**Kick-off: ceiling-mounted delta picking robot**

Our packaging customers sort small goods between belts by hand and can't staff the lines. They need a four-axis delta robot that hangs over the belt, picks by vacuum and turns each item. We plan 150 a year.

**Work**
- Payload 3 kg, gripper included, at 3 g.
- Work zone 1,100 mm across and 300 mm high. Its lowest 50 mm may narrow to 950 mm.
- With 0.1 kg, a 25-305-25 mm cycle, there and back, in 0.3 s.
- Half a turn of the tool in 0.25 s, with 0.005 kg m² on it; travel ±180°.
- Repeatability ±0.1 mm.
- Vacuum of -0.8 bar at the tool, at every angle.

**Fitting in**
- Customers' frames are open in the middle. They take six M16 bolts on an 884 mm circle, in three pairs 120° apart, with 15° between the bolts of a pair. Bolts are tightened from below.
- Tool face ISO 9409-1-31.5-4-M5, with a G1/8 vacuum port in its centre.
- A separate cabinet supplies 230, 48, 24 and 5 V, at most 3.5 kW.
- Mass up to 110 kg. The fixed housing may hang no more than 450 mm below the mounting face, or it blocks the cameras.

**Surroundings and service**
- Dry halls up to 40 °C; IP40.
- If power fails, the arms must hold, and one person must be able to free them by hand. The robot restarts without homing.
- After a crash, the linkage goes back together without tools.

**Money and means**
- Works cost: aim for $11,000 without the cabinet.
- We are a machine builder with a small machining shop. Tooling for the whole robot may cost $30,000, and two fitters do all the assembly.

---

**What the brief asks of the joints**

The light cycle is two legs of 355 mm in 0.15 s each. At constant acceleration that is 4 × 0.355 / 0.15² = 63 m/s², or 6.4 g, with a peak of 4.7 m/s. A smooth profile peaks higher, so I size for 0.1 kg at 10 g as well as 3 kg at 3 g.

**1. Arm lengths that cover the zone**

Upper arms are 320 mm and rods 850 mm, ball to ball. The tool works from about 960 to 1,260 mm below the mounting face, and the shoulders swing from 47° up to 86° down. Arms of 250 mm would have to swing from 69° up to 101° down, and at the low rim they would come within about 32° of lying in line with their rods, against 54° here.

**2. Shoulders close to the centre**

The shoulder axes lie 122 mm from the centre, with each drive lying along its shoulder's axis. The motor's far corner is then at √(324² + 167²) = 365 mm. With shoulders at 200 mm it would be at 406 mm, and the base wall would grow out over the M16 bolts at 442 mm, which must be reached from below. The axes hang 312 mm below the mounting face and the covers end at 390 mm. Right-angle gears with their motors hanging down would pass 312 + 190 = 502 mm.

**3. A base the arms can rise into**

Each arm rises into a notch, 206 mm wide at its mouth and 62 mm at its throat. The base is a sand casting in A356, delivered in T6, with 14 mm wall and floor. A weldment would take too much labour, and a die for a piece this size would exceed the tooling money. Iron would turn an estimated 43 kg into about 115 kg.

**4. Shoulder drives**

- A 1 kW motor gives 3.2 N m at 3,000 rpm. Through 31:1 at 94% that is 93 N m and 580°/s. In the middle of the zone the light cycle asks about 430°/s.
- Estimated peaks are 148 N m for 3 kg at 3 g, and 234 N m for 0.1 kg at 10 g, of which 172 pass the reducer. It bears 250 N m when accelerating, and the amplifier limits the drive to that.
- Eight M5 screws hold the reducer by friction: 8 × 9,000 × 0.15 × 0.0545 = 589 N m. Seven M6 hold the arm: 7 × 14,000 × 0.15 × 0.025 = 367 N m.
- The brake holds 2.4 × 31 = 74 N m, against about 20 N m from weight and payload. A button under the base releases all three; in a power cut, its line needs a 24 V battery in the cabinet, which isn't in the model yet.
- Multi-turn absolute encoders, backed by a cell, save homing.

**5. Motor heat in a closed cover**

A fan opening would work against IP40. An extruded aluminium saddle, with a soft gap pad, leads each motor's heat into the base instead. I buy the motors frameless and turn 90 mm housings to suit the saddle.

**6. Light arms and rods**

The upper arm is a cored A356 casting that flares from a 50 mm tube into the hub, with 5.5 mm of wall. At 250 N m the tube sees about 20 MPa, 90 mm from the axis. The cable runs inside the rear arm.

Rods are carbon tube 12 × 8. They buckle at π² × 130,000 × 817 / 850² = 1,450 N, against an estimated 650 N. The narrower bottom of the zone keeps that load down.

**7. Joints that come apart by hand**

Closed rod ends would need tools after a crash. Here 20 mm steel balls sit in open sockets with acetal liners, and one spring at each end of a rod pair holds them on with 20 + 4 × 9 = 56 N. An estimated 103 N lifts a socket clear. The springs hook into yokes that pivot on the rods' centre lines, so they keep their length as the rods swing.

**8. Turning the tool**

A telescopic shaft from the base would have to lengthen by about 400 mm across the zone. I put the motor on the platform instead; motor, gear set and encoder weigh about 0.17 kg without their housing.

Half a turn in 0.25 s asks 201 rad/s² and 1,440°/s. Load and reflected rotor (0.005 + 0.002 kg m²) take 1.4 N m and the vacuum seals 0.13. The 50 W motor with 30:1 strain wave gearing gives 3.8 N m peak and 1,600°/s.

**9. Vacuum through a turning flange**

A hose to the tool would wind up. The vacuum crosses between the flange's two bearings, through a gallery sealed by two O-rings. The two 2 mm cross holes give 6.3 mm², more than the 4.9 mm² of the hose.

**10. Covers that drop past the arm**

Each drive cover has a slot open to its rim, so it comes off with seven screws and the arm stays zeroed. A foam-faced plate closes the slot.

**Making, at 150 a year**

- Base, arms, drive brackets: sand cast, then machined; they need draft and even walls.
- Drive covers: ABS vacuum formed over a raised tool. An injection mould this large would take most of the tooling money.
- Lid, connector plate, hatch, yokes, keepers: laser cut; only the yokes are bent. Gaskets: laser-cut foam.
- Platform and elbow heads: milled 6061.
- Motor housings, bearing retainer, sockets, liners, hub caps: turned, some then milled.
- Motor shafts, tool flange, balls: turned and ground. Window plates: milled ABS.
- Bought: reducers, motor parts, brakes, encoders, bearings, rods, springs, connectors.

**Cables and hose**

- Servo and encoder cables drop through a grommet above each motor.
- The tool axis has one 4.5 mm flexing cable and a 4 mm vacuum tube, in three lengths that change singly: floor to hub, through the rear arm, and along one rod.
- Power, signals and air enter by a plate on top, inside the open frame.

**Assembly and service**

1. Build motors, then drive, bracket, window plate and arm as one shoulder on the bench.
2. Screw the saddles to the base, raise each shoulder until the dowel and diamond pin in its bracket enter the base, and bolt it from inside.
3. Build the platform and its motor as units; leak-test while the flange turns.
4. Bond the rods in one jig, join each pair with its springs, and spread it by hand over its balls.
5. Tie the cable and hose, then fit lid, plates and covers.
6. Zero the shoulders against a pinned gauge and the tool with a stepped pin. Test earth and brakes.

**Check against the brief**

| Target | Verdict |
|---|---|
| 3 kg at 3 g | Met by estimate: 148 of 250 N m |
| Work zone | Met, with little to spare at the top: 46.7° up and 86° down, limits 47° and 99° |
| 0.3 s cycle | To be tested. Near the rim, a radial stroke at constant acceleration would ask 4.73 × 0.793 / 0.32 = 11.7 rad/s, or 670°/s, and the drive gives 580. The controller must therefore cap the speed there: at 3.2 m/s a leg still takes 0.15 s, with 3.2² / (3.2 × 0.15 - 0.355) = 82 m/s², or 8.4 g, within the 10 g I size for |
| Half turn in 0.25 s, ±180° | Met by estimate: 1.5 N m, against 3.8 from the motor and 2.2 rated for the gear set |
| ±0.1 mm | To be tested, always from one side. Mixed approaches would miss it: 1 arcmin in the reducers is an estimated 0.37 mm at the rim. The controller, not yet programmed, must therefore end every pick and place on a downward stroke, which turns all three shoulders the same way. A rod drops at least 0.39 mm for each mm of its length, so the last 25 mm down turn each shoulder by at least 25 × 0.39 / 320 = 0.03 rad, or about 100 arcmin, and the 1 arcmin is taken up. Moves that would end otherwise take longer |
| -0.8 bar at every angle | Passage open at all angles; tightness to be tested |
| Frame bolts, tool face, port | Met: six 17.5 mm holes on 884 mm, 15° apart in each pair; four M5 on 31.5 mm; G1/8 |
| Cabinet's voltages; 3.5 kW | Voltages met. The motors are rated 3.05 kW in all; up to 3 × 157 W of losses and 21 W for the brakes make 3.54 kW, which is over. The cabinet must cap the motors' joint power; the input is then to be tested |
| 110 kg | Met by estimate: 95 kg |
| 450 mm below the face | Met: 390 mm |
| 40 °C | To be tested: an estimated 63 K rise at full rated load puts the motor's case at 103 °C, and the encoder inside allows 105. Its own temperature has to be worked out first; if it's over, the rated load must come down. Picking, about 82 °C |
| IP40 | To be tested; gaps at the covers are 0.5 mm or less |
| Hold, no homing | Met: brakes 74 N m against about 20; the cell lasts 2.4 Ah / 0.2 mA = 12,000 hours |
| Freeing the arms by hand | To be tested. The release button needs 24 V, which a full power cut would take away, so the cabinet must get a 24 V, 2 Ah back-up battery, kept charged. It must feed the button's line alone, so that the brakes still close when the power fails. Three brakes of 7 W draw 21 W, or 0.9 A; even at 60% of its capacity the battery lasts 1.2 / 0.9 = 1.3 hours. What weight one person then has to hold as the arms sink, and how hard the arms are to push while the amplifiers short the motors' windings, are to be tested |
| Refit without tools | Met by estimate: 103 N by hand |
| $11,000 and $30,000 tooling | Not costed; sand casting, vacuum forming and laser cutting serve both. Quotes for parts and tools must be added up before release |

Still open: the ball joints are unsealed and their greased liners wear. The running vacuum seals wear too, with a life still unknown, and changing them means renewing a bearing. An endurance run must set the change intervals for both.

design.py (build123d, millimetres) builds the pieces and their assembly, and ends with product, the parts list, where each made piece names the folder of its shop programs. Its other words: bodies: what moves as one, the first standing still; joins: how the copies of a body hold; joints: a tree, each at 0 in the pose drawn; loops: pins that close a linkage; couples: gears, screws, belts and cables; springs: their two ends; cables: drawn only; order: each copy with the way it comes from, and how far; show: about six seconds of the product at work; stands: false if it is held, hung or bolted down; mounted: what a wall, door or bench holds; yearly: how many are made in a year; spec: the ratings, loads, sizes and flows of such a product; drives: what moves each axis; tools: tool points with their payload. Part 1 of 4:

FILE: design.py
"""Ceiling-mounted four-axis delta picking robot: 3 kg over 1,100 mm."""

from functools import cache
from math import acos, asin, atan2, cos, degrees, hypot, radians, sin, sqrt, tan

from build123d import *


# Linkage
SHOULDER_R, ARM_LENGTH, BALL_DROP = 122, 320, 26
ROD_LENGTH, PAIR, PLATFORM_R, PLATFORM_Z = 850, 80, 46, 31
ARM_TURNS = (0, 120, 240)
ARM_UP, ARM_DOWN = 47, 99  # from level, of the line from shoulder to balls
ARM_DROOP = degrees(asin(BALL_DROP / ARM_LENGTH))  # of that line, with the tube level as drawn
ROD_SWING, ELBOW_TURN, WRIST_TURN = 45, (-40, 110), (-55, 80)  # free travel of the ball joints from the pose as drawn; the workspace asks 40.3, -30 to 79 and -43 to 39
ELBOW_X = sqrt(ARM_LENGTH**2 - BALL_DROP**2)
ELBOW_R = SHOULDER_R + ELBOW_X
ELBOW_Z = PLATFORM_Z + sqrt(ROD_LENGTH**2 - (ELBOW_R - PLATFORM_R) ** 2)
SHOULDER_Z = ELBOW_Z + BALL_DROP

# Fits, threads and draft
SLIP, BEARING_FIT, PRESS, LEAD_IN, EDGE_BREAK = 0.04, 0.01, 0.04, 0.5, 0.4
PITCH = {2: 0.4, 2.5: 0.45, 3: 0.5, 4: 0.7, 5: 0.8, 6: 1, 8: 1.25, 10: 1.5, 12: 1.75}
CORE = {2: 1.6, 2.5: 2.05, 3: 2.5, 4: 3.3, 5: 4.2, 6: 5, 8: 6.8, 10: 8.5, 12: 10.2}
CLEAR = {2: 2.4, 2.5: 2.9, 3: 3.4, 4: 4.5, 5: 5.5, 6: 6.6, 10: 11, 16: 17.5}
BARB, BEAD_H, BEAD_RAMP = 0.3, 1.5, 0.6  # a snap bead and its groove; both flanks are 30 degree ramps, so that a hand takes the piece off again
FRONT_CLIP, BRAKE_CLIP, CLIP_PLAY = (19, 1.2, 2.6, 4), (11.5, 1, 1.8, 3.3), 0.1  # DIN 471 for 20 and 12: groove, thickness, width, lug; the groove is wider by the play
SINK_D, SINK_PLAY = 6.8, 0.04  # countersink for ISO 10642 M3, and how far the head lies under the face
RUN_OUT, DRILL_POINT = 3, 140  # pitches drilled past a thread; carbide drills
CENTRE_D, CENTRE_DEPTH = 2.5, cos(radians(30))  # a 60 degree centre, and its depth for each mm across
DRAFT = 1.5
SLOPE = tan(radians(DRAFT))
UP = (Align.CENTER, Align.CENTER, Align.MIN)
DOWN = (Align.CENTER, Align.CENTER, Align.MAX)


def polar(r, angle):
    return r * cos(radians(angle)), r * sin(radians(angle))


def ring(d, count, start=0):
    """Points evenly spaced on a circle of diameter d."""
    return [polar(d / 2, start + 360 * i / count) for i in range(count)]


def thrice(points):
    """The points of the rear sector, repeated for all three arms."""
    return [tuple(Vector(p).rotate(Axis.Z, a))[:2] for a in ARM_TURNS for p in points]


def bead(barrel, bore, z):
    """Corners (diameter, z) of a snap bead on a barrel, from z upward."""
    return [(barrel, z), (bore + 2 * BARB, z + BEAD_RAMP), (bore + 2 * BARB, z + BEAD_H - BEAD_RAMP), (barrel, z + BEAD_H)]


def groove_d(bore):
    return bore + 2 * BARB + 0.1


def at(centre, points):
    return [(centre[0] + x, centre[1] + y) for x, y in points]


def corners(width, depth, x=0, y=0):
    return [(x + i * width / 2, y + j * depth / 2) for i, j in ((1, 1), (-1, 1), (-1, -1), (1, -1))]


# Base: its origin is the middle of the underside, and the rear arm points along +y
HANG = 140
BASE_Z, BASE_H, BASE_LOW_R, BASE_TOP_R = SHOULDER_Z + HANG, 172, 404, 426
MOUTH, THROAT, BAY_R, CHEEK_R, BAY_Y = 103, 31, 60, 40, 322  # half widths and radii of an arm's notch
THROAT_Y = BAY_Y - sqrt((BAY_R + CHEEK_R) ** 2 - (THROAT + CHEEK_R - MOUTH + BAY_R) ** 2)
LOBE, HORN_R = 30, 3
PAD_R, PAD_H, PAD_FRONT, PAD_ROOT, PAD_CORNER, PAD_BLEND = 460, 32, 82, 113, 10, 8
MOUNT_R, MOUNT_SPREAD, EYE_THREAD = 442, 7.5, 12
MOUNT_SPOT, MOUNT_SPOT_H = 32, 2  # a seat under each mounting hole, for an ISO 7089 M16 washer
MOUNT_EASE, MOUNT_EASE_R = 1.7, 5  # a wider, shallower cut with a round corner breaks each seat's edge
MOUNT_HOLES = thrice([polar(MOUNT_R, LOBE + a) for a in (-MOUNT_SPREAD, MOUNT_SPREAD)])
EYE_HOLES = thrice([polar(MOUNT_R, LOBE)])
WALL, FLOOR, CAST_R, HORN_INSIDE_R = 14, 14, 5, 6
RIB_T, RIB_H, RIBS = 11, 80, ((-78, 45), (0, 200))  # start of each rib, which runs along +x to the wall
RIM, REBATE, BOSS_D, BOSS_R, BOSS_ANGLES, THROAT_BOSS = 5, 10, 14, 411, (-39, -14, 14, 39), 184  # the lid's bosses are slim, so that the wall feeds them as the casting freezes
LID_HOLES = thrice([*(polar(BOSS_R, LOBE + a) for a in BOSS_ANGLES), (0, THROAT_BOSS)])
SEAT_X, SEAT_SIZE, SEAT_H, SEAT_TOP, SPOT_D = 128, (86, 100), 21, 23, 22  # the seats of the brackets' ISO 7089 M10 washers
FOOT_BOLTS, FOOT_DOWELS, DOWEL_D = corners(48, 62, SEAT_X, SHOULDER_R), [(SEAT_X, SHOULDER_R + s * 31) for s in (1, -1)], 8
FOOT_PIN_SUNK, FOOT_PIN_LENGTH, FOOT_PIN_LAND = 14, 24, 1.6  # a round dowel places each bracket, and a diamond pin clocks it, which takes up 0.05 in their distance
EARTH_AT, LID_EARTH_AT, PANEL_EARTH_AT, DOWEL_DEPTH = (SEAT_X, SHOULDER_R), (-170, 70), (-98, -6), 16
DRIVE_WAY, DRIVE_WAY_D = (296, SHOULDER_R), 50  # the way of a motor's cables
HARNESS_THREAD, HARNESS_SPOT, HARNESS_SIDES = (12, 1), 16, (-9.5, 9.5)  # axis 4's cable and vacuum tube are plugged side by side into floor, hub and elbow
ARM_WAYS = [(side, -34) for side in HARNESS_SIDES]
BUTTON_AT, BUTTON_THREAD = (30, 8), (12, 1)  # the brake release faces down, so that one hand presses it while the other holds the platform
# A shoulder is zeroed with an elbow ball against a gauge, which is pinned and screwed to the machined underside
GAUGE_PINS, GAUGE_PIN_DEPTH, GAUGE_SCREWS, GAUGE_THREAD = thrice([(0, 140)]), 10, thrice([(0, THROAT_BOSS)]), (8, 16)

# Pod cover, in the base's frame
KEEL_Y, KEEL_Z, KEEL_R, POD_SLANT, POD_DRAFT = 128, -143, 75, 44, 2
POD_END_R, POD_SETBACK, CREASE_R, CHEEK_EDGE_R, COVE_R, POD_WALL = 378, 7, 24, 10, 16, 3
BRIM_R, BRIM_Y, BRIM_CORNER, WINDOW_D = 403, 22, 8, 100
SLOT_W = 86  # the window is open to the rim, so that the pod drops past the arm's nose once its own screws are out
POD_HOLES = [*(polar(397.5, LOBE + a) for a in (-23, -7, 9, 25, 41)), (233, 27), (90, 27)]

# Window plate, in the arm's frame: it stays on the bracket, its tongue fills the pod's slot, and soft foam seals the pod's wall all round
WINDOW_R, WINDOW_PLAY, WINDOW_GAP, TIP_R = 60, 0.5, 0.3, 1.5  # the play is that to the slot, the gap that to base and reducer
WINDOW_HOLES, WINDOW_THREAD = corners(109, 70, 0, 85), (3, 9)
FOAM_T, FOAM_SQUEEZED, FOAM_R, FOAM_LEG = 5, 3.5, 57, 49.5

# Upper arm: x along the arm, y up, z along the shoulder's axis toward the motor
HUB_D, HUB_BACK, HUB_FRONT, NOSE_D, OUTPUT_Z = 92, -28, 30, 82, 46
HUB_BORE, HUB_ROOM, HUB_FLOOR, CAP_SEAT, HUB_FILLET = 80, 76, 26, 8, 4
HUB_SPOT, HUB_SPOT_H = 13.5, 3  # seats for ISO 7089 M6 washers: 14 kN a screw is 177 MPa on the T6 casting, and holds 367 N m by friction
TUBE_D, TUBE_END, ARM_WALL = 50, 290, 4.5
ARM_ROWS = [(10, 43, 25), (50, 35, 25), (90, 28, 25), (130, 25.5, 25), (170, 25, 25), (210, 25, 25), (250, 25, 25), (TUBE_END, 25, 25)]  # x, half height, half width
HEAD_SEAT_D, HEAD_SEAT, PIN_D, PIN_X = 42, 24, 4, 278
INLET_ANGLE, INLET_R = 120, 43.5
OUTPUT_D, OUTPUT_PILOT, OUTPUT_PCD, PILOT_H, HUB_DOWEL_D, HUB_DOWEL_DEPTH = 63, 31.5, 50, 4, 6, 11  # size 90 flange of the reducer
HUB_DOWEL, *HUB_BOLTS = ring(OUTPUT_PCD, 8, 180)
HUB_PIN_SUNK, HUB_PIN_LENGTH, HUB_PIN_LAND = 10, 16, 1  # the pilot centres the arm, and the dowel, a diamond pin, clocks it; the two take up 0.08 in their distance
CAP_RING, CAP_WALL, CAP_H, CAP_CUT = HUB_BORE - 0.1, 1.2, 7, 46  # two cuts across the ring leave four snap lugs, which hold 60 N
CAP_D = HUB_D - 6
PRY_W, PRY_R, PRY_H = 8, 2.5, 1.2  # a notch under the rim, below, takes a screwdriver's blade
CAP_SECTION = [(0, -3), (CAP_D, -3, 1.5), (CAP_D, 0), (CAP_RING, 0), *bead(CAP_RING, HUB_BORE, CAP_H - BEAD_H), (CAP_RING - 2 * CAP_WALL, CAP_H), (CAP_RING - 2 * CAP_WALL, 0), (0, 0)]

# Elbow head and platform bars
BAR_W, BAR_R = 19, 8
HEAD_BORE = 34
LUG_X = ELBOW_X - TUBE_END
HEAD_END = LUG_X + BAR_W / 2

# Ball joint: the origin is the ball's centre
BALL_D, NECK_R, COLLAR_D, COLLAR_AF, COLLAR_H = 20, 1.5, 15, 13, 3.5
STUD_SEAT = (PAIR - TUBE_D) / 2
BALL_TOP = 9.8  # a flat at the pole, where the grinding wheel runs out
STUD_PILOT, STUD_PILOT_H, STUD_THREAD, STUD_LENGTH, STUD_SINK = 10, 4, 8, 18, 6.5
SOCKET_R, BLEND_R, SHANK_D, SHANK_END = 13.5, 25, 16, 54
ROD_D = 12
ROD_BORE, SPIGOT_LENGTH, BOND = 8, 25, 0.15
CUP_D, CUP_R, CUP_FACE, RAMP_Z = 22.4, 12, 1, 19  # the cup's face lies past the ball's centre, so that metal backs the liner where the rod's force bears
LINER_LIP, LINER_PLAY, LINER_TOP, LINER_HOLE = 2, 0.06, 11, 8  # a closed, greased cup; pressing it in takes up two thirds of the play
PIVOT_Z, PIVOT_SEAT, PIVOT_SPOT = 38, 7.5, 6
YOKE_T, YOKE_W, YOKE_GAP, YOKE_REACH, YOKE_BEND, YOKE_EYE = 2, 10, 17, 19, 4, 5.4
WEB, WAIST, SPRING_EYE = (16.5, 8.5), 3.4, 4.5  # the spring's loop passes two eyes, round the waist between them
SPRING_EYES = ring(WAIST + SPRING_EYE, 2, 90)
BUSH_D, BUSH_H = 5, 4.5
BUSH_SECTION = [(3.1, 0), (BUSH_D, 0), (BUSH_D, BUSH_H - 1), (YOKE_W, BUSH_H - 1), (YOKE_W, BUSH_H, 0.3), (3.1, BUSH_H)]
WIRE_D, COIL_D, COILS, COIL_LENGTH, LOOP = 1.8, 15, 10, 27, 220  # the loops are reduced to the pitch of the eyes, which keeps their bending stress down

# Platform: z = 0 is the plane of its six balls
BODY_D, BODY_LOW, RETAINER_H, WEB_R = 70, -17, 3, 6
FLANGE_D, FLANGE_Z, FLANGE_H = 40, -PLATFORM_Z, 10  # ISO 9409-1-31.5-4-M5
TOOL_PCD, TOOL_PILOT, TOOL_PILOT_H, TOOL_DOWEL = 31.5, 20, 4, 5  # ISO 9409-1-31.5-4-M5
TOOL_HOLES, TOOL_DOWEL_AT = ring(TOOL_PCD, 4), polar(TOOL_PCD / 2, 135)
TOOL_PORT, TOOL_PORT_CORE, TOOL_PORT_DEPTH = (9.73, 0.907), 8.8, 8  # ISO 228 G1/8 in the pilot's floor, for the tool's vacuum
B6803, B685, B6204, B6202 = (17, 26, 5), (5, 11, 5), (20, 47, 14), (15, 35, 11)  # bore, outside, width
PAIR_GAP, PAIR_SET, SHIM = 9.6, 0.06, 0.3  # the retainer's collar parts the flange's bearings, and a shim under the flexspline preloads them back to back
PAIR_UPPER_Z = -SHIM - B6803[2]
PAIR_Z, GALLERY_Z = PAIR_UPPER_Z - PAIR_GAP - B6803[2], PAIR_UPPER_Z - PAIR_GAP / 2
INNER_SHIM = (B6803[0] + 0.1, 19.5)  # bore and outside
SLEEVE_D, LEDGE_D, GLAND_BORE, GLAND_RELIEF = 32, 24, 17.2, 0.3  # the retainer's sleeve, and the collar in it, which touches the outer rings only
RETAINER_LOW, GLAND_LOW, GLAND_HIGH = BODY_LOW - RETAINER_H, PAIR_Z + B6803[2] + GLAND_RELIEF, PAIR_UPPER_Z - GLAND_RELIEF
SPLINE_D, SPLINE_H, SPLINE_PILOT, FLEX_PILOT = 40, 6, 30, 6  # size 11 strain wave set
LEAD_ANGLE, FOOT_PCD = 150, 45  # plug and hose point between two pairs of rods
SPLINE_HOLES, FOOT_HOLES, FLEX_HOLES, RETAINER_HOLES = ring(35, 4, LEAD_ANGLE), ring(FOOT_PCD, 4, LEAD_ANGLE + 45), ring(12, 4, 45), ring(52, 3, 90)
AIR_AT, AIR_PORT, ELBOW_OUT, ELBOW_HIGH = polar(29.5, LEAD_ANGLE), (5, 6), 10, 7
ZERO_PIN, ZERO_PIN_DEPTH, ZERO_PIN_POINT = 3, 3.5, 0.9  # axis 4 is zeroed by a stepped pin through the flange's dowel hole into the retainer

# Rotary union, between the flange's bearings: vacuum passes from the platform to a gallery round the retainer's sleeve, to another round the journal, and down the flange's axis
AIR_WAY, AIR_CROSS, AIR_PAST, GALLERY_W, GALLERY_EASE = 3, 2, 2, 2.4, 0.3  # the upright ways are drilled past those that cross them
AIR_PLUG, AIR_PLUG_THREAD, AIR_PLUG_SUNK = (3, 3), 3.9, 0.1  # a set screw with anaerobic thread sealant shuts the platform's cross way
CORD, CORD_GROOVE, SEAL_RAMP = 1.5, 1.9, LEAD_IN / tan(radians(30))  # each gallery lies between two greased O-rings, which meet a 30 degree lead-in
TRACK_D, TRACK_ROOT, JOURNAL_SEAL, JOURNAL_SEAL_GROOVE, JOURNAL_SEAL_SPAN = 16.8, 14.8, 16.5, 19.4, 5.5  # the track is plunge ground, under size, so that the lower bearing passes it without scoring
SLEEVE_ROOT, SLEEVE_SEAL, SLEEVE_SEAL_SPAN = 29.6, 29.5, 6.4
JOURNAL_SEAL_Z, SLEEVE_SEAL_Z = ((GALLERY_Z - span / 2, GALLERY_Z + span / 2) for span in (JOURNAL_SEAL_SPAN, SLEEVE_SEAL_SPAN))
SLEEVE_WAYS = (LEAD_ANGLE, LEAD_ANGLE + 180)
RETAINER_SECTION = [(B6803[1], RETAINER_LOW, 0.3), (BODY_D, RETAINER_LOW, 1), (BODY_D, BODY_LOW), (SLEEVE_D - SLIP / 2, BODY_LOW), (SLEEVE_D - SLIP / 2, -SHIM, LEAD_IN), (B6803[1], -SHIM, 0.3), (B6803[1], PAIR_UPPER_Z), (LEDGE_D, PAIR_UPPER_Z),
                    (LEDGE_D, GLAND_HIGH), (GLAND_BORE, GLAND_HIGH), (GLAND_BORE, GLAND_LOW), (LEDGE_D, GLAND_LOW), (LEDGE_D, PAIR_Z + B6803[2]), (B6803[1], PAIR_Z + B6803[2])]
TOOL_JOURNAL = B6803[0] + BEARING_FIT
TOOL_SECTION = [(0, FLANGE_Z + TOOL_PILOT_H), (TOOL_PILOT, FLANGE_Z + TOOL_PILOT_H), (TOOL_PILOT, FLANGE_Z, LEAD_IN), (FLANGE_D, FLANGE_Z, LEAD_IN), (FLANGE_D, FLANGE_Z + FLANGE_H, LEAD_IN), (INNER_SHIM[1], FLANGE_Z + FLANGE_H), (INNER_SHIM[1], PAIR_Z),
                (TOOL_JOURNAL, PAIR_Z), (TOOL_JOURNAL, -SEAL_RAMP), (TOOL_JOURNAL - 2 * LEAD_IN, 0), (FLEX_PILOT - SLIP, 0), (FLEX_PILOT - SLIP, 2.5, 0.3), (0, 2.5)]

# Rotary motor: a unit on four screws, with the platform's heights and its socket toward +y
ROTARY_D, ROTARY_FOOT_D, ROTARY_TOP = 36, 50, 88
R_FOOT_Z, SPLINE_TOP = BAR_W / 2, BAR_W / 2 + SPLINE_H
R_RECESS_Z, R_ROOM_Z, R_SCREW_Z, R_FRONT_Z, R_TUBE_Z, R_STATOR_Z, R_STACK, R_SHIELD_Z, R_REAR_Z, R_ENCODER_Z, R_CAP_Z = 18.5, 21, 20.5, 22.5, 24, 38, 22, 65, 66, 74, 86
R_STATOR_D, R_SHIELD_D, R_SEAT_D, R_SHAFT_Z, R_FLAT, R_HUB_TOP = 30, 32, 6, 12, 2.1, 20
R_PILOT, R_WAY, R_SINK, R_CAP_THREAD, R_CAP_LOW, R_RUN_OUT = 27, 9, 5.5, (33, 0.75), 81, 1.6
R_FOOT_HOLES, R_TUBE_HOLES, R_KEEPER_HOLES, R_ENCODER_HOLES = ring(FOOT_PCD, 4, 45), ring((R_PILOT + ROTARY_D) / 2, 4, 45), ring(20, 3, 30), ring(22, 2, 90)
R_KEEPER_D, R_KEEPER_T, R_KEEPER_Z, R_NIP = 26, 2, R_FRONT_Z + B685[2], 0.2  # the keeper nips the front bearing, which takes the wave generator's thrust both ways
R_PORT_Y, R_PORT_Z, R_PORT_W, R_PORT_D, R_PORT_HOLES, R_SOCKET_BACK, R_SOCKET_T, R_PLUG_H, R_BOOT = 15.5, 31.5, 10, 7, ring(13, 2), 2.3, 1.5, 21, 7
R_BOOT_DROOP = 20  # the plug's bend relief leads the cable under the yokes' pivot screws
R_GROOVE_W, R_GROOVE_R, R_NOTCH_W, R_NOTCH_R = 4, 15.8, 8, 10.5  # the encoder's flat lead passes the stator in a groove, and the shield in a notch that is open to the rim
R_HEADER, R_HEADER_AT, R_JACK, R_JACK_Z = (4, 8, 4), (10.3, 0), (6, 2.8, 5), 2.5  # the lead is plugged into the encoder from above, under the cap
R_PIN, R_PIN_R, R_PIN_Z, R_PIN_WAY = (2, 6), 16.8, 69.5, (2.1, 17)  # a pin in a second groove clocks the shield, notch over groove
R_SKIRT_D, R_SKIRT_BORE, R_SKIRT_TOP, R_CAP_GAP = 31.6, 29, 83.5, 0.2  # the shield slides in, and the cap's skirt clamps it on its step, so that nothing pinches the floating bearing
R_CAP_ROOM, R_SPANNER_D, R_SPANNER_DEPTH, R_SPANNER_HOLES = 22, 2.5, 2.5, ring(27, 2)
R_BASE_SECTION = [(SPLINE_D, R_FOOT_Z, 0.3), (ROTARY_FOOT_D, R_FOOT_Z, 0.3), (ROTARY_FOOT_D, R_TUBE_Z, 2.5), (R_PILOT - SLIP / 2, R_TUBE_Z), (R_PILOT - SLIP / 2, R_KEEPER_Z - R_NIP, LEAD_IN), (B685[1], R_KEEPER_Z - R_NIP, 0.3),
                  (B685[1], R_FRONT_Z), (R_WAY, R_FRONT_Z), (R_WAY, R_ROOM_Z), (16, R_ROOM_Z), (16, R_RECESS_Z), (SPLINE_D, R_RECESS_Z)]
R_TUBE_SECTION = [(R_PILOT, R_TUBE_Z, 0.3), (ROTARY_D, R_TUBE_Z, 0.3), (ROTARY_D, R_CAP_Z, 0.3), (33.2, R_CAP_Z), (33.2, R_CAP_Z - R_RUN_OUT), (R_SHIELD_D + 0.25, R_CAP_Z - R_RUN_OUT), (R_SHIELD_D + 0.25, R_ENCODER_Z + 1), (R_SHIELD_D, R_ENCODER_Z),
                  (R_SHIELD_D, R_SHIELD_Z), (R_STATOR_D, R_SHIELD_Z, 0.3), (R_STATOR_D, R_STATOR_Z), (R_PILOT, R_STATOR_Z)]
R_SHIELD_SECTION = [(B685[1], R_SHIELD_Z, 0.3), (R_SHIELD_D - SLIP / 2, R_SHIELD_Z, 0.3), (R_SHIELD_D - SLIP / 2, R_ENCODER_Z, 0.2), (R_WAY, R_ENCODER_Z, 0.3), (R_WAY, R_REAR_Z + B685[2] + 0.6), (B685[1], R_REAR_Z + B685[2] + 0.6)]
R_CAP_SECTION = [(0, R_CAP_Z), (R_CAP_ROOM, R_CAP_Z), (R_CAP_ROOM, R_SKIRT_TOP), (R_SKIRT_BORE, R_SKIRT_TOP), (R_SKIRT_BORE, R_ENCODER_Z), (R_SKIRT_D, R_ENCODER_Z, 0.3), (R_SKIRT_D, R_CAP_LOW), (R_CAP_THREAD[0], R_CAP_LOW, LEAD_IN),
                 (R_CAP_THREAD[0], R_CAP_Z + R_CAP_GAP), (ROTARY_D, R_CAP_Z + R_CAP_GAP), (ROTARY_D, ROTARY_TOP, LEAD_IN), (0, ROTARY_TOP)]
R_HUB_D, R_JOURNAL, R_COLLAR, R_MAGNET_D, R_MAGNET_Z, R_SHAFT_TOP, R_CENTRE = B685[0] - SLIP / 2, B685[0] + 0.006, 6.6, 4, 72, 81, 1.6
R_SHAFT_SECTION = [(0, R_SHAFT_Z), (R_HUB_D, R_SHAFT_Z, 0.3), (R_HUB_D, R_FRONT_Z - 1), (R_JOURNAL, R_FRONT_Z - 1), (R_JOURNAL, R_FRONT_Z + B685[2]), (R_COLLAR, R_FRONT_Z + B685[2]), (R_COLLAR, R_STATOR_Z),
                   (R_SEAT_D - SLIP, R_STATOR_Z), (R_SEAT_D - SLIP, R_REAR_Z, 0.2), (R_JOURNAL, R_REAR_Z), (R_JOURNAL, R_MAGNET_Z, 0.3), (R_MAGNET_D - SLIP, R_MAGNET_Z), (R_MAGNET_D - SLIP, R_SHAFT_TOP, 0.3),
                   (R_CENTRE, R_SHAFT_TOP), (0, R_SHAFT_TOP - R_CENTRE * CENTRE_DEPTH)]

# Reducer and bracket, in the arm's frame
RATIO, GEAR_D, GEAR_FLANGE_D, GEAR_SEAT_Z, GEAR_FLANGE_H, GEAR_END_Z = 31, 90, 118, 76, 7, 134
GEAR_HOLES, MOTOR_HOLES, SQUARE, SQUARE_D, MOTOR_PILOT = ring(109, 8, 22.5), ring(104, 4, 45), 91, 116, 60
GEAR_BEARING, GEAR_BEARING_Z, COLLET_X, COLLET_Z, ACCESS_D = (60, 78, 10), (59, 96), 15, 149, 10
SEAL_D, SEAL_Z, COLLET_SEAT, PLUG_H, ACCESS_SPOT, ACCESS_Y = 75, 52, 7, 48, 13.5, 39
PLATE_R, PLATE_T, FOOT_T, FOOT_END, GUSSET_T, GUSSET_LOW = 62, 20, 22, 168, 10, 66
PLATE_FRONT = GEAR_SEAT_Z - PLATE_T

# Shoulder motor: each piece starts at its own z = 0
MOTOR_D, STATOR_D, STACK, ROTOR_D, ROTOR_SEAT, SHAFT_D = 90, 72, 60, 40, 24, 19
STATOR_SEAT, STATOR_LEDGE = STATOR_D - 0.14, 68  # the housing is shrunk on at 170 C, and stays tight when the motor runs hot
NECK_H, HOUSING_H, BRAKE_CASE_H, COVER_H, SQUARE_H, SPIGOT_H = 42, 80, 44, 24, 8, 3
FRONT_SEAT, STATOR_STOP, REAR_SEAT, PRELOAD_GAP, BRAKE_FLOOR, BRAKE_ROOM = 27, 10, 9, 1.5, 14, 68
HOUSING_Z = GEAR_END_Z + NECK_H
BRAKE_CASE_Z = HOUSING_Z + HOUSING_H
COVER_Z, BRAKE_Z, STATOR_Z, SHAFT_Z = BRAKE_CASE_Z + BRAKE_CASE_H, BRAKE_CASE_Z + BRAKE_FLOOR, HOUSING_Z + STATOR_STOP, GEAR_END_Z - 1
KEEPER_D, KEEPER_BORE, KEEPER_T, KEEPER_NIP, KEEPER_HOLES, KEEPER_THREAD = 62, 41, 2, 0.15, ring(54, 3, 30), (3, 7.5)  # keeper and circlip fix the front bearing both ways
KEEPER_Z = FRONT_SEAT + B6204[2]
TIE_PCD, TIE_SINK, TIE_GRIP, COVER_GRIP = 80, 8, 37, 18
FRONT_TIES, REAR_TIES, COVER_TIES = ring(TIE_PCD, 4), ring(TIE_PCD, 4, 45), ring(TIE_PCD, 4, 22.5)
LEAD_R, CASE_EARTH = 30, 150  # the leads lie round the brake; the earth screw's angle
BRAKE_D, BRAKE_H, BRAKE_HOLES, ENCODER_HOLES, LEAD_WAY, LEAD_WAY_D = 52, 24, ring(45, 3, 30), ring(45, 2), (0, -LEAD_R), 6
BRAKE_RIM, BRAKE_BORE, BRAKE_HUB_D, BRAKE_HUB_AF, BRAKE_HUB_H = BRAKE_FLOOR + 2, 21, 20, 17, 13.5  # a recess centres the brake, and the brake's bore the encoder
POWER_PORT, SIGNAL_PORT, PORT_Y = (16, 1.5, 22, 28), (12, 1, 17, 11), 43  # thread, pitch, spot face, height
BRAKE_SEAT, ENCODER_SEAT, KEY_W, KEY_LENGTH, KEY_Z, KEY_DEPTH, SHAFT_LENGTH = 12, 8, 4, 12, 144, 2.5, 173
FLANGE_SECTION = [(52, -SPIGOT_H, LEAD_IN), (MOTOR_PILOT - SLIP, -SPIGOT_H, LEAD_IN), (MOTOR_PILOT - SLIP, 0), (SQUARE_D, 0, LEAD_IN), (SQUARE_D, SQUARE_H, LEAD_IN), (MOTOR_D, SQUARE_H), (MOTOR_D, NECK_H, LEAD_IN), (STATOR_LEDGE - SLIP, NECK_H),
                  (STATOR_LEDGE - SLIP, NECK_H + SPIGOT_H, LEAD_IN), (KEEPER_D + 1, NECK_H + SPIGOT_H), (KEEPER_D + 1, KEEPER_Z - KEEPER_NIP), (B6204[1], KEEPER_Z - KEEPER_NIP, LEAD_IN),
                  (B6204[1], FRONT_SEAT), (40, FRONT_SEAT), (40, 24), (52, 24)]
HOUSING_SECTION = [(STATOR_LEDGE, 0, LEAD_IN), (MOTOR_D, 0, LEAD_IN), (MOTOR_D, HOUSING_H, LEAD_IN), (STATOR_SEAT, HOUSING_H, LEAD_IN), (STATOR_SEAT, STATOR_STOP), (STATOR_LEDGE, STATOR_STOP)]
BRAKE_CASE_SECTION = [(B6202[1], -SPIGOT_H, LEAD_IN), (STATOR_SEAT - SLIP, -SPIGOT_H, LEAD_IN), (STATOR_SEAT - SLIP, 0), (MOTOR_D, 0, LEAD_IN), (MOTOR_D, BRAKE_CASE_H, LEAD_IN), (BRAKE_ROOM, BRAKE_CASE_H, LEAD_IN), (BRAKE_ROOM, BRAKE_RIM),
                      (BRAKE_D, BRAKE_RIM, 0.3), (BRAKE_D, BRAKE_FLOOR), (28, BRAKE_FLOOR), (28, REAR_SEAT + PRELOAD_GAP), (B6202[1], REAR_SEAT + PRELOAD_GAP)]
COVER_SECTION = [(0, COVER_H - 3), (64, COVER_H - 3), (64, -SPIGOT_H), (BRAKE_ROOM - SLIP, -SPIGOT_H, LEAD_IN), (BRAKE_ROOM - SLIP, 0), (MOTOR_D, 0, LEAD_IN), (MOTOR_D, COVER_H, LEAD_IN), (0, COVER_H)]
SHAFT_SEATS = [(B6204[0] + BEARING_FIT, 25, 42), (ROTOR_SEAT + PRESS, 53, 53 + STACK), (B6202[0] + BEARING_FIT, 121, 132), (BRAKE_SEAT + BEARING_FIT, 137.5, 154)]  # ground: diameter, from, to
SHAFT_STEPS = [(SHAFT_D, 0, 25), SHAFT_SEATS[0], (26, 42, 53), SHAFT_SEATS[1], (SHAFT_D, 53 + STACK, 121), SHAFT_SEATS[2], (14, 132, 137.5), SHAFT_SEATS[3], (ENCODER_SEAT - SLIP / 2, 154, SHAFT_LENGTH)]
FRONT_CLIP_Z, BRAKE_CLIP_Z = SHAFT_SEATS[0][2] - B6204[2] - FRONT_CLIP[1], SHAFT_SEATS[3][1] + BRAKE_HUB_H
CLIP_GROOVES = [(FRONT_CLIP[0], FRONT_CLIP[1] + CLIP_PLAY, FRONT_CLIP_Z - CLIP_PLAY), (BRAKE_CLIP[0], BRAKE_CLIP[1] + CLIP_PLAY, BRAKE_CLIP_Z)]  # diameter, width, from

# Motor saddle, in the arm's frame: the pods have no vent, so it leads the motor's heat into the base, through a soft pad and a pasted foot
SADDLE_Z, SADDLE_LENGTH, SADDLE_W, SADDLE_FOOT, SADDLE_WEB, SADDLE_HORN, SADDLE_WRAP = 180, 72, 120, 14, 56, 90, 55
SADDLE_BOLTS = corners(42, 104, SADDLE_Z + SADDLE_LENGTH / 2, SHOULDER_R)
GAP_PAD_T, CRADLE_R = 2, MOTOR_D / 2 + 1.5

# Lid, connector plate, battery hatch and board, in the base's frame; the pads hang under an open frame, which leaves them free
LID_T, LID_GAP, SHEET_R = 5, 1, 8
GASKET_T, GASKET_W, SQUEEZED, SPACER_D = 3, 18, 2, 7  # a spacer at each screw stops the foam's squeeze at a third
LEDGE_Z = BASE_H - REBATE
LID_Z = LEDGE_Z + SQUEEZED
PANEL_Z = LID_Z + LID_T + SQUEEZED
PANEL, PANEL_T, PANEL_WINDOW, PANEL_HOLES = (264, 144), 5, (228, 108), [*corners(246, 126), (0, 63), (0, -63)]
HATCH, HATCH_AT, HATCH_WINDOW, HATCH_HOLES, HOLDER_HOLES = (106, 60), (0, -170), (70, 28), [(-44, 0), (44, 0)], [(-15, 0), (15, 0)]
COVER_HOLES = [*PANEL_HOLES, *at(HATCH_AT, HATCH_HOLES)]
POWER_AT, SIGNAL_AT, AIR_INLET_AT = (-84, 24), (-36, 24), (-84, -28)
POWER_THREAD, SIGNAL_THREAD, AIR_THREAD = (32, 1.5), (25, 1.5), (10, 1)
PANEL_PORTS = [(POWER_THREAD, POWER_AT), (SIGNAL_THREAD, SIGNAL_AT), (AIR_THREAD, AIR_INLET_AT)]
EARTH_BAR, EARTH_BAR_AT, EARTH_BAR_HOLES, EARTH_WAYS, EARTH_D = (72, 9, 8), (-42, -42), ring(62, 2), [(7.5 * i, 0) for i in range(-3, 4)], 3.5
BOARD, BOARD_T, BOARD_AT, BOARD_HOLES, STANDOFF_H = (110, 90), 1.6, (52, 0), corners(100, 80), 16
HEADERS = {"supply": (-38, -22), "button": (-38, 22), "signal": (-12, -34), "battery": (-14, 34), "brakes": [(-14, -14), (-14, 0), (-14, 14)], "motor 4": [(11, -8), (11, 10)],
           "encoders": [(34, -24), (34, -8), (34, 8), (34, 24)]}
CELL_D, CELL_LENGTH, CELL_Z = 14.4, 50.4, 10.5

# The cable of axis 4 and the vacuum tube, tied along one rod
LEAD_D, AIR_D, TIE_SPAN, TIE_TURN, TIES = 4.5, 4, 5, 140, range(130, 721, 118)
SOCKET_STEM, SOCKET_RIM, NOSE, PLUG_D, PLUG_TIP, ANGLED_HIGH, ANGLED_OUT = 10, (15, 2), (9, 8), 12, 38, 19, 30  # size 1B push-pull connectors
UNION_STEM, UNION_D, UNION_H, SWIVEL_STEM, SWIVEL_HIGH, SWIVEL_OUT = 20, 14, 12, 12, 16, 18  # push-in bulkhead unions
MOTOR_CABLES = {POWER_PORT: 11, SIGNAL_PORT: 5.5}  # one hybrid servo cable and one encoder cable
SHEATH_END, SHEATH_LEVEL = (150, 70), 96  # where a servo cable parts into phases, brake pair and earth


def half(points):
    """Half section for a revolve about Z, from corners (diameter, z); a third number chamfers that corner."""
    flat, outline = [Vector(p[0] / 2, p[1]) for p in points], []
    for i, point in enumerate(points):
        neighbours = (flat[i - 1], flat[(i + 1) % len(flat)])
        outline += [flat[i] + (n - flat[i]).normalized() * point[2] for n in neighbours] if len(point) > 2 else [flat[i]]
    with BuildSketch(Plane.XZ) as section:
        with BuildLine():
            Polyline(outline, close=True)
        make_face()
    return section.sketch


def drilled_depth(d, depth):
    return depth + RUN_OUT * PITCH[d]


class Tapped(BasePartObject):
    """A blind thread below the current locations, with the tap drill's run-out and point."""

    def __init__(self, d, depth):
        floor = -drilled_depth(d, depth)
        point = floor - CORE[d] / 2 / tan(radians(DRILL_POINT / 2))
        section = half([(0, 0), (d, 0), (d, -depth), (CORE[d], -depth), (CORE[d], floor), (0, point)])
        super().__init__(Solid.revolve(section.face(), 360, Axis.Z), mode=Mode.SUBTRACT)


class Bore(BasePartObject):
    """A flat-bottomed hole below the current locations, with a lead-in if asked."""

    def __init__(self, d, depth, lead=0):
        mouth = [(d + 2 * lead, 0), (d, -lead)] if lead else [(d, 0)]
        super().__init__(Solid.revolve(half([(0, 0), *mouth, (d, -depth), (0, -depth)]).face(), 360, Axis.Z), mode=Mode.SUBTRACT)


def top(points, z=0):
    """Places on a face that looks up."""
    return [Pos(x, y, z) for x, y in points]


def under(points, z=0):
    """Places on a face that looks down."""
    return [Pos(x, y, z) * Rot(180, 0, 0) for x, y in points]


def radial(angle, r, z=0):
    """A place on a round wall, looking outward."""
    return Rot(0, 0, angle) * Pos(r, 0, z) * Rot(0, 90, 0)


def notch(grow, z=0, open_side=False):
    """The funnel that an arm rises into, wider all round by grow. open_side leaves one flank only: a pod's wall."""
    bay, cheek = Vector(MOUTH - BAY_R, BAY_Y), Vector(THROAT + CHEEK_R, THROAT_Y)
    mouth, turn, throat = Vector(MOUTH + grow, BAY_Y), bay + (cheek - bay).normalized() * (BAY_R + grow), Vector(THROAT + grow, THROAT_Y)
    with BuildSketch(Plane.XY.offset(z)) as plan:
        with BuildLine():
            RadiusArc(mouth, turn, BAY_R + grow)
            RadiusArc(turn, throat, grow - CHEEK_R)
            if open_side:
                Polyline(throat, (throat.X, -50), (-60, -50), (-60, 500), (mouth.X, 500), mouth)
            else:
                Line(mouth, (mouth.X, 500))
                mirror(about=Plane.YZ)
                Line((mouth.X, 500), (-mouth.X, 500))
                ThreePointArc(throat, (0, THROAT_Y - throat.X), (-throat.X, THROAT_Y))
        make_face()
    return plan.sketch


def base_radius(z):
    return BASE_LOW_R + (BASE_TOP_R - BASE_LOW_R) * z / BASE_H


def top_outline(inset, corner, z=0):
    """The three-lobed top of the base, set in from its edge."""
    with BuildSketch(Plane.XY.offset(z)) as plan:
        Circle(BASE_TOP_R - inset)
        with PolarLocations(0, 3):
            add(notch(inset - BASE_H * SLOPE), mode=Mode.SUBTRACT)
        fillet([v for v in plan.vertices() if Vector(v).length > BASE_TOP_R - inset - 1], corner)
    return plan.sketch


def pad_plan(shrink, z):
    front, root, foot = PAD_R - shrink, PAD_ROOT - shrink, base_radius(BASE_H - PAD_H)
    nose = PAD_FRONT - shrink / 2
    tip, heel = sqrt(front**2 - nose**2), sqrt(foot**2 - PAD_ROOT**2)
    with BuildSketch(Plane.XY.offset(z).rotated((0, 0, LOBE))) as plan:
        with BuildLine():
            ThreePointArc((tip, -nose), (front, 0), (tip, nose))
            Polyline((tip, nose), (heel - 8, root + 7), (heel - 8, -root - 7), (tip, -nose))
        make_face()
    return plan.sketch


def flank(grow, low, high, open_side=False):
    """A notch as a solid; with the casting's draft it is wider below."""
    return Solid.make_loft([notch(grow - SLOPE * z, z, open_side).wire() for z in (low, high)], ruled=True)


def upright_edges(shape, longer):
    return [e for e in shape.edges() if e.bounding_box().size.Z > longer and e.geom_type != GeomType.LINE]


def pad_edges(shape, at_root):
    """The edges of the pads below their top: those on the cone, or the others."""
    middles = {e: e @ 0.5 for e in shape.edges()}
    return [e for e, p in middles.items() if BASE_H - PAD_H - 1 < p.Z < BASE_H - 1 and (hypot(p.X, p.Y) < base_radius(p.Z) + 0.01) == at_root]


@cache
def base_skin(low=0, high=BASE_H):
    """The outside of the base between two heights: a cone, three notches and three pads."""
    with BuildPart() as skin:
        with Locations((0, 0, low)):
            Cone(base_radius(low), base_radius(high), high - low, align=UP, rotation=(0, 0, 90))
        with PolarLocations(0, 3):
            add(flank(0, low - 1, high + 1), mode=Mode.SUBTRACT)
        fillet(upright_edges(skin, BASE_H / 2), HORN_R)
        pad = Solid.make_loft([pad_plan(SLOPE * (BASE_H - z), z).wire() for z in (BASE_H - PAD_H, high)], ruled=True)
        with PolarLocations(0, 3):
            add(pad)
        fillet([e for e in pad_edges(skin, False) if e.bounding_box().size.Z > 1], PAD_CORNER)
        fillet(pad_edges(skin, True), PAD_BLEND)
    return skin.part


@cache
def base_room():
    """The hollow of the base, between its walls, ribs, bosses and seats"""
    high = BASE_H + 10
    with BuildPart() as ribs:
        for x, y in RIBS:
            with BuildSketch(Plane.YZ.offset(x)) as rib:
                with Locations((y, 0)):
                    Trapezoid(RIB_T + 2 * SLOPE * RIB_H, RIB_H, 90 - DRAFT, align=(Align.CENTER, Align.MIN))
                    Rectangle(3 * RIB_T, FLOOR - 0.2, align=(Align.CENTER, Align.MIN))
                fillet([v for v in rib.vertices() if v.Y > 0 and abs(v.X - y) < RIB_T], CAST_R - 1)
            extrude(amount=BASE_TOP_R - x)
        with BuildSketch():
            with Locations((SEAT_X, SHOULDER_R)):
                RectangleRounded(*(size + 2 * SEAT_TOP for size in SEAT_SIZE), SEAT_TOP + SPOT_D / 2)
        extrude(amount=SEAT_TOP, taper=45)
    with BuildPart() as room:
        with Locations((0, 0, FLOOR)):
            Cone(base_radius(FLOOR) - WALL, base_radius(high) - WALL, high - FLOOR, align=UP, rotation=(0, 0, 90))
        with PolarLocations(0, 3):
            add(flank(WALL, 0, high + 1), mode=Mode.SUBTRACT)
        fillet(upright_edges(room, BASE_H / 2), HORN_INSIDE_R)
        fillet(room.faces().sort_by(Axis.Z)[0].edges(), CAST_R)
        with PolarLocations(0, 3):
            add(ribs.part, mode=Mode.SUBTRACT)
        with Locations(*LID_HOLES):
            Cone(BOSS_D / 2 + SLOPE * (high + 1), BOSS_D / 2, high + 1, align=UP, mode=Mode.SUBTRACT)
    return room.part


def make_base():
    with BuildPart() as ease:
        Cylinder(MOUNT_SPOT / 2 + MOUNT_EASE, PAD_BLEND, align=DOWN)
        fillet(ease.faces().sort_by(Axis.Z)[-1].edges(), MOUNT_EASE_R)
    with BuildPart() as base:
        add(base_skin())
        add(base_room(), mode=Mode.SUBTRACT)
        extrude(top_outline(RIM, SHEET_R + LID_GAP, LEDGE_Z), amount=REBATE + 1, mode=Mode.SUBTRACT)
        underside, *_, rim = base.faces().sort_by(Axis.Z)
        chamfer([*underside.edges(), *rim.edges()], EDGE_BREAK)
        with Locations(top(MOUNT_HOLES, BASE_H)):
            Bore(CLEAR[16], PAD_H + 0.5, EDGE_BREAK)
        with Locations(under(MOUNT_HOLES, BASE_H - PAD_H - PAD_BLEND)):
            Bore(MOUNT_SPOT, PAD_BLEND + MOUNT_SPOT_H)
        with Locations(top(MOUNT_HOLES, BASE_H - PAD_H + MOUNT_EASE)):
            add(ease.part, mode=Mode.SUBTRACT)
        with Locations(under(MOUNT_HOLES, BASE_H - PAD_H + MOUNT_SPOT_H)):
            Bore(CLEAR[16], MOUNT_SPOT_H, EDGE_BREAK)
        with Locations(top(EYE_HOLES, BASE_H), under(EYE_HOLES, BASE_H - PAD_H)):
            Bore(EYE_THREAD, PAD_H - 1, EDGE_BREAK)
        with Locations(top(LID_HOLES, LEDGE_Z)):
            Tapped(4, 11)
        with Locations(top([*thrice(FOOT_BOLTS), EARTH_AT], SEAT_TOP)):
            Bore(SPOT_D, SEAT_TOP - SEAT_H)
        with Locations(under(thrice(FOOT_BOLTS))):
            Bore(CLEAR[10], SEAT_TOP)
        with Locations(under(thrice(FOOT_DOWELS))):
            Bore(DOWEL_D, SEAT_TOP, LEAD_IN)
        with Locations(under([EARTH_AT])):
            Bore(4, SEAT_TOP)
        with Locations(under(thrice(POD_HOLES))):
            Tapped(3, 10)
        with Locations(under(thrice([DRIVE_WAY]))):
            Bore(DRIVE_WAY_D, FLOOR + 1)
        with Locations(under(thrice(SADDLE_BOLTS))):
            Bore(6, FLOOR + 1)
        with Locations(under(ARM_WAYS)):
            Bore(HARNESS_THREAD[0], FLOOR + 1)
        with Locations(under([BUTTON_AT])):
            Bore(BUTTON_THREAD[0], FLOOR + 1)
        with Locations(under(GAUGE_PINS)):
            Bore(DOWEL_D, GAUGE_PIN_DEPTH, LEAD_IN)
        with Locations(under(GAUGE_SCREWS)):
            Tapped(*GAUGE_THREAD)
    return base.part

def creases(solid, below):
    """The sharp edges of a solid under that height."""
    normals = {e: [f.normal_at(e @ 0.5) for f in solid.faces() if e in f.edges()] for e in solid.edges() if e.center().Z < below - 1}
    return [e for e, (one, other) in normals.items() if one.dot(other) < 0.99]


@cache
def pod_form(inset):
    """The pod on a slab, set in from its outside: a keel along the drive, cut by the base's circle and the notch, where its wall runs straight up to the base."""
    keel, lean, high, low, brim = KEEL_R - inset, tan(radians(POD_DRAFT)), 40, KEEL_Z - KEEL_R - 12, inset - POD_WALL
    inner, outer = (Vector(KEEL_Y, KEEL_Z) + Vector(polar(keel, a)) for a in (180 + POD_DRAFT, POD_SLANT - 90))
    with BuildPart() as pod:
        with BuildSketch(Plane.YZ):
            with BuildLine():
                ThreePointArc(inner, (KEEL_Y, KEEL_Z - keel), outer)
                Polyline(outer, (outer.X + (2 * high - outer.Y) / tan(radians(POD_SLANT)), 2 * high), (inner.X - (2 * high - inner.Y) * lean, 2 * high), inner)
            make_face()
        extrude(amount=PAD_R)
        revolve(half([(0, low), (2 * (POD_END_R - inset + SLOPE * low), low), (2 * (POD_END_R - inset + SLOPE * high), high), (0, high)]), Axis.Z, 90, mode=Mode.INTERSECT)
        fillet([e for e in creases(pod.part, high) if e.center().X > 1], CREASE_R - inset)
        with Locations((0, 200, brim)):
            Box(470, 480, high + 20, align=(Align.MIN, Align.CENTER, Align.MIN))
        fillet([e for e in pod.edges().filter_by_position(Axis.Z, brim - 0.01, brim + 0.01) if e.bounding_box().size.Z < 0.01 and 1 < e.center().X < PAD_R and 0 < e.center().Y < BASE_TOP_R], COVE_R + inset)
        add(flank(POD_SETBACK + inset, low, high + 30, open_side=True), mode=Mode.SUBTRACT)
        fillet([e for e in creases(pod.part, high) if e.bounding_box().max.Z < 1 and e.center().X < MOUTH + 2 * POD_SETBACK], CHEEK_EDGE_R - inset)
    return pod.part


def brim_outline():
    with BuildSketch() as plan:
        Circle(BRIM_R)
        with Locations((0, BRIM_Y)):
            Rectangle(500, 500, align=(Align.MIN, Align.MIN), mode=Mode.INTERSECT)
        add(notch(POD_SETBACK - 1, open_side=True), mode=Mode.SUBTRACT)
        fillet([v for v in plan.vertices() if v.Y < BRIM_Y + 1 or v.Y > BAY_Y + 1], BRIM_CORNER)
    return plan.sketch


def keyhole(d, width, high):
    """A circle about the shoulder's axis and a strip upward from it, in the arm's frame."""
    with BuildSketch() as outline:
        Circle(d / 2)
        Rectangle(width, high, align=(Align.CENTER, Align.MIN))
    return outline.sketch


def make_pod_cover():
    with BuildPart() as cover:
        add(pod_form(0))
        extrude(brim_outline(), amount=KEEL_Z - KEEL_R - 10, dir=(0, 0, 1), mode=Mode.INTERSECT)
        add(pod_form(POD_WALL), mode=Mode.SUBTRACT)
        with Locations(under(POD_HOLES, -POD_WALL)):
            CounterSinkHole(CLEAR[3] / 2, SINK_D / 2, POD_WALL + 1, 90)
        extrude(Plane.YZ.shift_origin((0, SHOULDER_R, -HANG)) * keyhole(WINDOW_D, SLOT_W, HANG + 1), amount=PLATE_FRONT, mode=Mode.SUBTRACT)
    return cover.part


def pod_wall(depth=0):
    """The plane of the pod's wall round the window, so far in from its outside, in the arm's frame."""
    return Plane((0, 0, THROAT + POD_SETBACK + SLOPE * HANG + depth), x_dir=(1, 0, 0), z_dir=(0, SLOPE, 1))


def window_outline():
    return keyhole(2 * WINDOW_R, 2 * WINDOW_R, HANG - WINDOW_GAP)


def tongue_outline():
    with BuildSketch() as tongue:
        Rectangle(SLOT_W - 2 * WINDOW_PLAY, HANG + 2, align=(Align.CENTER, Align.MIN))
        Circle(WINDOW_D / 2, mode=Mode.SUBTRACT)
        fillet(tongue.vertices().group_by(Axis.Y)[0], TIP_R)
    return tongue.sketch


def make_window_plate():
    seat = pod_wall(POD_WALL + FOAM_SQUEEZED)
    with BuildPart() as window:
        extrude(Plane.XY.offset(PLATE_FRONT) * window_outline(), amount=-PLATE_T)
        split(bisect_by=seat)
        extrude(seat * tongue_outline(), amount=-POD_WALL - FOAM_SQUEEZED)
        split(bisect_by=Plane.XZ.offset(WINDOW_GAP - HANG))
        with Locations(top([(0, 0)], PLATE_FRONT)):
            Bore(GEAR_D + 2 * WINDOW_GAP, PLATE_T)
        with Locations(window_screws()):
            CounterSinkHole(CLEAR[3] / 2, SINK_D / 2, PLATE_T, 90)
    return window.part


def window_screws(sunk=0):
    """The mouths of the countersinks, on the plate's slanted face."""
    return [Pos(x, y, pod_wall(POD_WALL + FOAM_SQUEEZED).origin.Z - SLOPE * (y + SINK_D / 2) + sunk) * Rot(180, 0, 0) for x, y in WINDOW_HOLES]


def window_gasket_blank():
    with BuildSketch() as blank:
        add(keyhole(2 * FOAM_R, 2 * FOAM_LEG, HANG - WINDOW_GAP))
        offset(tongue_outline(), WINDOW_GAP, mode=Mode.SUBTRACT)
        Circle(GEAR_D / 2 + WINDOW_PLAY, mode=Mode.SUBTRACT)
    return blank.sketch


def make_window_gasket():
    with BuildPart() as gasket:
        extrude(window_gasket_blank(), amount=FOAM_T)
    return gasket.part


def arm_tube(wall=0, past=0):
    """The arm from inside the hub to the elbow head, thinner all round by wall."""
    rows = [*ARM_ROWS[:-1], (TUBE_END + past, *ARM_ROWS[-1][1:])]
    return Solid.make_loft([Wire([Edge.make_ellipse(high - wall, wide - wall, Plane.YZ.offset(x))]) for x, high, wide in rows])


@cache
def arm_skin(stock=0):
    """The outside of the arm; stock lengthens the three faces that are machined."""
    back, front, nose = (HUB_D - 2 * SLOPE * -HUB_BACK, HUB_BACK - stock), (HUB_D - 2 * SLOPE * HUB_FRONT, HUB_FRONT), NOSE_D - 2 * SLOPE * (OUTPUT_Z - HUB_FRONT)
    with BuildPart() as arm:
        revolve(half([(0, back[1]), back, (HUB_D, 0), (*front, 2), (NOSE_D + 2, HUB_FRONT), (NOSE_D, HUB_FRONT + 1), (nose, OUTPUT_Z + stock), (0, OUTPUT_Z + stock)]), Axis.Z)
        add(arm_tube(past=stock))
    return arm.part


@cache
def arm_room(past=1):
    """The cored hollow of hub and tube, which the cables pass"""
    with BuildPart() as room:
        with Locations((0, 0, HUB_FLOOR + 2 - 4)):
            Cone(HUB_ROOM / 2 + 0.8, HUB_ROOM / 2 - 0.8, HUB_FLOOR - 2 - HUB_BACK + past, align=DOWN)
        fillet(room.faces().sort_by(Axis.Z)[-1].edges(), HUB_FILLET)
        add(arm_tube(ARM_WALL + 1, past))
    return room.part


def inlets(r=INLET_R):
    """Where cable and vacuum tube enter a hub; x is the way that they leave it."""
    return [radial(INLET_ANGLE, r, side) * Rot(0, 0, 90) for side in HARNESS_SIDES]


def make_upper_arm():
    with BuildPart() as arm:
        add(arm_skin())
        add(arm_room(), mode=Mode.SUBTRACT)
        with Locations((0, 0, OUTPUT_Z)):
            Cylinder((OUTPUT_PILOT - SLIP) / 2, PILOT_H, align=UP)
        chamfer(arm.faces().sort_by(Axis.Z)[-1].edges(), LEAD_IN)
        with Locations(under([(0, 0)], HUB_BACK)):
            Bore(HUB_BORE, CAP_SEAT, LEAD_IN)
        with Locations(top([(0, 0)], HUB_BACK + CAP_H)):
            Bore(groove_d(HUB_BORE), BEAD_H)
        with Locations(under(HUB_BOLTS, HUB_FLOOR - HUB_SPOT_H)):
            Bore(HUB_SPOT, HUB_SPOT_H)
            Bore(CLEAR[6], OUTPUT_Z)
        with Locations(top([HUB_DOWEL], OUTPUT_Z)):
            Bore(HUB_DOWEL_D, HUB_DOWEL_DEPTH)
        with Locations(radial(0, TUBE_END)):
            Bore(HEAD_SEAT_D, HEAD_SEAT + 2, LEAD_IN)
        with Locations(Pos(PIN_X, 0) * radial(90, TUBE_D / 2 + 1)):
            Bore(PIN_D, 10)
        with Locations(inlets(HUB_D / 2 + 1)):
            Bore(HARNESS_SPOT, HUB_D / 2 + 1 - INLET_R)
            Bore(HARNESS_THREAD[0], 13)
    return arm.part


def make_hub_cap():
    with BuildPart() as cap:
        revolve(half(CAP_SECTION), Axis.Z)
        with PolarLocations(0, 2, angular_range=180):
            Box(HUB_D, CAP_CUT, CAP_H, align=UP, mode=Mode.SUBTRACT)
        with BuildSketch():
            with Locations((0, -CAP_D / 2)):
                SlotCenterToCenter(PRY_W, 2 * PRY_R)
        extrude(amount=-PRY_H, mode=Mode.SUBTRACT)
    return cap.part


def make_elbow_head():
    with BuildPart() as head:
        with BuildSketch(Plane.YZ):
            Circle(TUBE_D / 2)
        extrude(amount=HEAD_END)
        with BuildSketch() as lug:
            with Locations((LUG_X, 0)):
                Rectangle(BAR_W, BALL_DROP + BAR_W / 2, align=(Align.CENTER, Align.MAX))
            fillet(lug.vertices().group_by(Axis.Y)[0], BAR_R)
        extrude(amount=TUBE_D / 2, both=True)
        with BuildSketch(Plane.YZ):
            Circle((HEAD_SEAT_D - 2 * SLIP) / 2)
        extrude(amount=-HEAD_SEAT)
        chamfer(head.faces().sort_by(Axis.X)[0].edges(), LEAD_IN)
        with Locations(radial(180, HEAD_SEAT)):
            Bore(HEAD_BORE, HEAD_SEAT + LUG_X - BAR_W / 2)
        with Locations(top([(LUG_X, -BALL_DROP)], TUBE_D / 2), under([(LUG_X, -BALL_DROP)], -TUBE_D / 2)):
            Bore(STUD_PILOT, STUD_SINK, 0.3)
            Bore(STUD_THREAD, TUBE_D / 2 + 1)
        with Locations(Pos(PIN_X - TUBE_END, 0) * radial(90, TUBE_D / 2)):
            Bore(PIN_D, 10)
    return head.part


def outlets():
    """Where cable and vacuum tube leave the rear elbow: its end face"""
    return [radial(0, HEAD_END, side) for side in HARNESS_SIDES]


def make_cable_head():
    with BuildPart() as head:
        add(make_elbow_head())
        with Locations(outlets()):
            Bore(HARNESS_THREAD[0], BAR_W + 1)
    return head.part


def stud_section(stock=0):
    """Ball, neck, collar, pilot and thread; stock is left on the ball for grinding."""
    ball, collar, seat, pilot, end = BALL_D / 2 + stock, COLLAR_H - STUD_SEAT, -STUD_SEAT, -STUD_SEAT - STUD_PILOT_H, -STUD_SEAT - STUD_LENGTH
    neck = Vector(sqrt((ball + NECK_R) ** 2 - (collar + NECK_R) ** 2), collar + NECK_R)
    touch, stem, thread, flat = neck.normalized() * ball, (STUD_PILOT - SLIP / 2) / 2, STUD_THREAD / 2, (sqrt(ball**2 - BALL_TOP**2), BALL_TOP)
    with BuildSketch(Plane.XZ) as section:
        with BuildLine():
            ThreePointArc(flat, (ball, 0), touch)
            ThreePointArc(touch, (neck.X - NECK_R, neck.Y), (neck.X, collar))
            Polyline((neck.X, collar), (COLLAR_D / 2, collar), (COLLAR_D / 2, seat), (stem, seat), (stem, pilot + 0.3), (stem - 0.3, pilot), (thread, pilot), (thread, end + 0.8), (thread - 0.8, end), (0, end), (0, BALL_TOP), flat)
        make_face()
    return section.sketch


def make_ball_stud():
    with BuildPart() as stud:
        revolve(stud_section(), Axis.Z)
        with Locations([(x, y, -STUD_SEAT - 0.01) for x, y in ring(COLLAR_AF + 4, 2, 90)]):
            Box(COLLAR_D, 4, COLLAR_H + 0.1, align=UP, mode=Mode.SUBTRACT)
    return stud.part


def socket_section():
    """A ball-ended club with a spigot for the rod."""
    shank, spigot, end = SHANK_D / 2, (ROD_BORE - BOND) / 2, -SHANK_END - SPIGOT_LENGTH
    blend = Vector(shank + BLEND_R, -sqrt((SOCKET_R + BLEND_R) ** 2 - (shank + BLEND_R) ** 2))
    touch = blend.normalized() * SOCKET_R
    with BuildSketch(Plane.XZ) as section:
        with BuildLine():
            ThreePointArc((0, SOCKET_R), (SOCKET_R, 0), touch)
            RadiusArc(touch, (shank, blend.Y), -BLEND_R)
            Polyline((shank, blend.Y), (shank, LEAD_IN - SHANK_END), (shank - LEAD_IN, -SHANK_END), (spigot, -SHANK_END), (spigot, end + LEAD_IN), (spigot - LEAD_IN, end), (CENTRE_D / 2, end), (0, end + CENTRE_D * CENTRE_DEPTH), (0, SOCKET_R))
        make_face()
    return section.sketch


def make_socket():
    with BuildPart() as socket:
        revolve(socket_section(), Axis.Z)
        with BuildSketch(Plane.XZ):
            Polygon((CUP_FACE, SOCKET_R + 1), (CUP_FACE, -RAMP_Z), (SOCKET_R, CUP_FACE - RAMP_Z - SOCKET_R), (SOCKET_R + 1, SOCKET_R + 1), align=None)
        extrude(amount=SOCKET_R + 1, both=True, mode=Mode.SUBTRACT)
        with BuildSketch():
            Circle(CUP_R)
            with Locations((0, 0)):
                Rectangle(CUP_R + 1, CUP_D / 2, align=(Align.MAX, Align.MIN), mode=Mode.INTERSECT)
        revolve(axis=Axis.X, mode=Mode.SUBTRACT)
        with Locations(radial(0, CUP_FACE)):
            Bore(CUP_D, 2 * CUP_FACE, 0.3)
        with Locations(radial(90, SHANK_D, -PIVOT_Z), radial(-90, SHANK_D, -PIVOT_Z)):
            Bore(PIVOT_SPOT, SHANK_D - PIVOT_SEAT)
            Bore(3, SHANK_D + 1)
    return socket.part


def liner_section():
    inside, barrel, rim = BALL_D / 2 + LINER_PLAY, CUP_D / 2 + PRESS, SOCKET_R - 0.2
    pole, knee, crown = (LINER_HOLE / 2, sqrt(inside**2 - (LINER_HOLE / 2) ** 2)), (barrel, sqrt(CUP_R**2 - barrel**2)), (sqrt(CUP_R**2 - LINER_TOP**2), LINER_TOP)
    with BuildSketch(Plane.XZ) as section:
        with BuildLine():
            RadiusArc(pole, (inside, 0), inside)
            Polyline((inside, 0), (inside, 0.3 - LINER_LIP), (inside + 0.3, -LINER_LIP), (rim, -LINER_LIP), (rim, -CUP_FACE), (barrel, -CUP_FACE), knee)
            RadiusArc(knee, crown, -CUP_R)
            Polyline(crown, (pole[0], LINER_TOP), pole)
        make_face()
    return section.sketch


def make_liner():
    with BuildPart() as liner:
        revolve(liner_section(), Axis.Z)
    return liner.part
